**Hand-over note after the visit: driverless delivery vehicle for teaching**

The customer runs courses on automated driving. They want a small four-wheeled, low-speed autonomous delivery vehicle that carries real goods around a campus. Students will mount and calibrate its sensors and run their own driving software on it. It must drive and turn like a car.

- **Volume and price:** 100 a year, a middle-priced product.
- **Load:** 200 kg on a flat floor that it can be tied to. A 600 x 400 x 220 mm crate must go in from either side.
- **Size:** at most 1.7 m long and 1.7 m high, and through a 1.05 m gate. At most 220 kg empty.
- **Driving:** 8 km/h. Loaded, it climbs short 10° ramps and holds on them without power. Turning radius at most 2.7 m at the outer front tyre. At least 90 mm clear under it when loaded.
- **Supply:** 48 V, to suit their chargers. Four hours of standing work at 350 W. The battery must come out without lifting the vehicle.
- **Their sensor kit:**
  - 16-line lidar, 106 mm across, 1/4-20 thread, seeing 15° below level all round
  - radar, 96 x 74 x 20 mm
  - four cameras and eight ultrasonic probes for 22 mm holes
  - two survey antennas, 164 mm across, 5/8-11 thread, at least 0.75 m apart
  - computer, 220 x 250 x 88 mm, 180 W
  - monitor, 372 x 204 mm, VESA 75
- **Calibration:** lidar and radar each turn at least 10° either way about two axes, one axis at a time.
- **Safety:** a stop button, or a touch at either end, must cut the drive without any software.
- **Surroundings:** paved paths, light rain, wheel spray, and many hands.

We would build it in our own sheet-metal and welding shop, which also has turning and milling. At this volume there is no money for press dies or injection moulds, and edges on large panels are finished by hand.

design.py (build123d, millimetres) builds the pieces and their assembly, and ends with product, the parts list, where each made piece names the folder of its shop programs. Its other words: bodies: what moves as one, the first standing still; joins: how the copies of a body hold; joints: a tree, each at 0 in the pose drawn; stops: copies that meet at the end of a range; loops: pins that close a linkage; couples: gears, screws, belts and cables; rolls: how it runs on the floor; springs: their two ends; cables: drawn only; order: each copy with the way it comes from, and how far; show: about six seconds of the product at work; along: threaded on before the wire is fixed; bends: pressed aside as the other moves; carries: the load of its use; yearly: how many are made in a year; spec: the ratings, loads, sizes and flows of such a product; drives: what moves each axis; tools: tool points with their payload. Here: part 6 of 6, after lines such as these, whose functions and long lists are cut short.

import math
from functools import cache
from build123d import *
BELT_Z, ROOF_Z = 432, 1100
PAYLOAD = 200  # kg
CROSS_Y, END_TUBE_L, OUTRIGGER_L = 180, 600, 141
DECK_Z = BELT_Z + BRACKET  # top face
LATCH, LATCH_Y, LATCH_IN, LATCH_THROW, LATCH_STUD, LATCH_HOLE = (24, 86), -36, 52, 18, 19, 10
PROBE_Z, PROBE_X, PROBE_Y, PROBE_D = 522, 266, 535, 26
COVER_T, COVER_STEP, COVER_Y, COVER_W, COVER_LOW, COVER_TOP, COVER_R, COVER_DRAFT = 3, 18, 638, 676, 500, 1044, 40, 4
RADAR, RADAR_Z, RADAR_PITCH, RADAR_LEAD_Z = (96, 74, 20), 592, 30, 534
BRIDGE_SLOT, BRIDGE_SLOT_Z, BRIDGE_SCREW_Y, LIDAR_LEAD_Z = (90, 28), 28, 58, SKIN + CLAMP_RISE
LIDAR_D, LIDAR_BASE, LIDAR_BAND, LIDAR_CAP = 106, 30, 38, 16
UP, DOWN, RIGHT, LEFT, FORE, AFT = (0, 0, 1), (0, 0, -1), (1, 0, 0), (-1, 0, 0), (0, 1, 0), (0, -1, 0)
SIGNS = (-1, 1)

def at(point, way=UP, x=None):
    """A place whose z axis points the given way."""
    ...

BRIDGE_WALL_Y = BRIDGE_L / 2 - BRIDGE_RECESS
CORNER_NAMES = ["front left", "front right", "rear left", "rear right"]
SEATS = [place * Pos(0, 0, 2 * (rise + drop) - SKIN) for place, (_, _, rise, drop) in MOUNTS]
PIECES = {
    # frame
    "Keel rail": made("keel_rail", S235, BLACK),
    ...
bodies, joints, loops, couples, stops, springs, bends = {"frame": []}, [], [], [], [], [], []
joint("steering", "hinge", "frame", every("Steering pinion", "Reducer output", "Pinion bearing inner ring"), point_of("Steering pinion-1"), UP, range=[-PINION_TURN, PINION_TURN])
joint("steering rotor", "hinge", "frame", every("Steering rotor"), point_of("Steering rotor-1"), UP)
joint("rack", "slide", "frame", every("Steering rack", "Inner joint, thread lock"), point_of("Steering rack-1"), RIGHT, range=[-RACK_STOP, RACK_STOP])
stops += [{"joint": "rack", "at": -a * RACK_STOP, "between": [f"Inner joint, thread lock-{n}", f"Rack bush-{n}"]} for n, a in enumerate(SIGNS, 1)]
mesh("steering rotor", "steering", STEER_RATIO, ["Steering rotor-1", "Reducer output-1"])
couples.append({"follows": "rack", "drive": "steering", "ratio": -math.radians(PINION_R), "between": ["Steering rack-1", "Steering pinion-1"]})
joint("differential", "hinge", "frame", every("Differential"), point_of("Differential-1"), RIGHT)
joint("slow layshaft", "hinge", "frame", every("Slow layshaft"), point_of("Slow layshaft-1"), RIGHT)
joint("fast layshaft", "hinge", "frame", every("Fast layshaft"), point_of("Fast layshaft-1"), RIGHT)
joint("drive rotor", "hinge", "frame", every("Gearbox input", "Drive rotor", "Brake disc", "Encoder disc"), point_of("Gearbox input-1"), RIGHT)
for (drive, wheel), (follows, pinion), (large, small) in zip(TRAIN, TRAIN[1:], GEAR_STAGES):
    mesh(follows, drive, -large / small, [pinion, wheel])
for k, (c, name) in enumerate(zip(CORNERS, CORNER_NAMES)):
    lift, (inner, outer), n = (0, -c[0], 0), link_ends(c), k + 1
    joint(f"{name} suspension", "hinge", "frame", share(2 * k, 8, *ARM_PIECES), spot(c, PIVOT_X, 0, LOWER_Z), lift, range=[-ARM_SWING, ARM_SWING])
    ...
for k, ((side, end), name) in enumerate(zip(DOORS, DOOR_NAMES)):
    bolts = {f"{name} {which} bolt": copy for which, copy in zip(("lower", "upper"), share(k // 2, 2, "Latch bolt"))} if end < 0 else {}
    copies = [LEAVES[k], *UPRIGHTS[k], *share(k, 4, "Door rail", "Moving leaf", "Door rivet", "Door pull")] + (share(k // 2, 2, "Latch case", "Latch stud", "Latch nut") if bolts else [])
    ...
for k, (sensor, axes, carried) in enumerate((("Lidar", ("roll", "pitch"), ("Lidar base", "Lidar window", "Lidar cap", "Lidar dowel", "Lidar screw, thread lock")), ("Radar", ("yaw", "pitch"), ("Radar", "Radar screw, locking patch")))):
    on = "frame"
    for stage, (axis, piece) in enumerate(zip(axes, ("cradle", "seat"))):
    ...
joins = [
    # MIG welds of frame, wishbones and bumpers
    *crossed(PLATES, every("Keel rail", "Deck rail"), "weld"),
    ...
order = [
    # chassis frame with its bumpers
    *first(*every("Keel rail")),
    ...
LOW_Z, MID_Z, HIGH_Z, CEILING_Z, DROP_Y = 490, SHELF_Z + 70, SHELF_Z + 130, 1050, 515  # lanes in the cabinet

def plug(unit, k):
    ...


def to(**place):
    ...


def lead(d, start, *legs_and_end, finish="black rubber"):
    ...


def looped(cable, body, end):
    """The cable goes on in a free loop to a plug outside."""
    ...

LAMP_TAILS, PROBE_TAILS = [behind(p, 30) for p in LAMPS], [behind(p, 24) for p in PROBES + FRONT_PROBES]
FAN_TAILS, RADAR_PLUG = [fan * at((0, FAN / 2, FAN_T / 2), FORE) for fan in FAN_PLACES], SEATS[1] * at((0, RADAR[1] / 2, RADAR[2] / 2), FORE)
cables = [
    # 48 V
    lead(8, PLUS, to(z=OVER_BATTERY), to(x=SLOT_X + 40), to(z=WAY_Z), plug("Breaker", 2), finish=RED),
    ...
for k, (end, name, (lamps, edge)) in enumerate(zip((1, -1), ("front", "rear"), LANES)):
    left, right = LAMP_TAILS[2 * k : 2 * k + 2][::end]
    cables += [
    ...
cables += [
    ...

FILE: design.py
    *[
        looped(lead(3, start, to(z=HIGH_Z + 45 + 5 * a), to(x=1.6 * a, y=DROP_Y - 90), to(y=PROBE_Y), at((1.6 * a, COVER_Y + 10, RADAR_LEAD_Z), AFT)), "radar pitch", RADAR_PLUG * Pos(1.6 * a, 0))
        for a, start in zip(SIGNS, (plug("Computer", 12), plug("Fuse block", 6)))
    ],
    looped(lead(6, plug("Lidar interface", 2), to(z=CEILING_Z - 20), to(y=0), to(z=ROOF_Z + LIDAR_LEAD_Z), at((0, -BRIDGE_WALL_Y - 6, ROOF_Z + LIDAR_LEAD_Z), FORE)), "lidar pitch", SEATS[0] * at((0, -LIDAR_D / 2 - 12, LIDAR_BASE - 12), AFT)),
]
for k, tail in zip((1, 2, 3, 5, 4, 6, 7, 8), PROBE_TAILS):
    (x, y, z), lane = (tail * Pos(0, 0, 45)).position, MID_Z - 20 + 4 * k
    cables.append(lead(3, plug("Ultrasonic controller", k), to(z=lane), to(x=x), to(y=math.copysign(min(abs(y), PROBE_Y), y)), to(z=z), tail))

product = {
    "name": "Low-speed autonomous delivery and teaching vehicle",
    "yearly": 100,
    "pieces": PIECES,
    "bodies": bodies,
    "joins": joins,
    "joints": joints,
    "loops": loops,
    "couples": couples,
    "stops": stops,
    "springs": springs,
    "bends": bends,
    "drives": [
        {"joint": "differential", "by": ["Drive motor-1", "Drive rotor-1"], "rated": 65, "peak": 165, "speed": 637, "brake": True},  # 2.55 N m x 27.8 x 0.92; 8 km/h
        {"joint": "steering", "by": ["Steering motor-1", "Steering rotor-1"], "rated": 14, "peak": 28, "speed": 360, "brake": True},  # 0.32 N m x 50 x 0.9
    ],
    "rolls": {"along": list(FORE), "wheels": [[f"{name} wheel", f"Tyre-{k + 1}"] for k, name in enumerate(CORNER_NAMES)], "driven_by": "rear left wheel"},  # both rear wheels drive
    "tools": [{"on": "Deck-1", "at": [0, -CROSS_Y, DECK_Z], "payload_kg": PAYLOAD}],
    "carries": [{"on": ["Deck-1"], "newtons": 9.8 * PAYLOAD}],
    "cables": cables,
    "order": order,
    "show": [
        {"light": True, "seconds": 0.2},
        {"move": {"left rear door": 100}, "seconds": 0.5},
        {"move": {"left front door": 100}, "seconds": 0.6},
        {"move": {"left front door": 0}, "seconds": 0.5},
        {"move": {"left rear door": 0}, "seconds": 0.5},
        {"move": {name: LATCH_THROW for name in bodies if name.endswith("bolt")}, "seconds": 0.2},
        {"move": {"steering": 105}, "seconds": 0.6},
        {"move": {"steering": -105}, "seconds": 0.8},
        {"move": {"steering": 0}, "seconds": 0.5},
        {"move": {"differential": -200}, "seconds": 1.6},
    ],
    "spec": {"size": [None, 1500, 1500], "grams": 190000, "volts": 48, "watts": 350, "run_hours": 4},
}
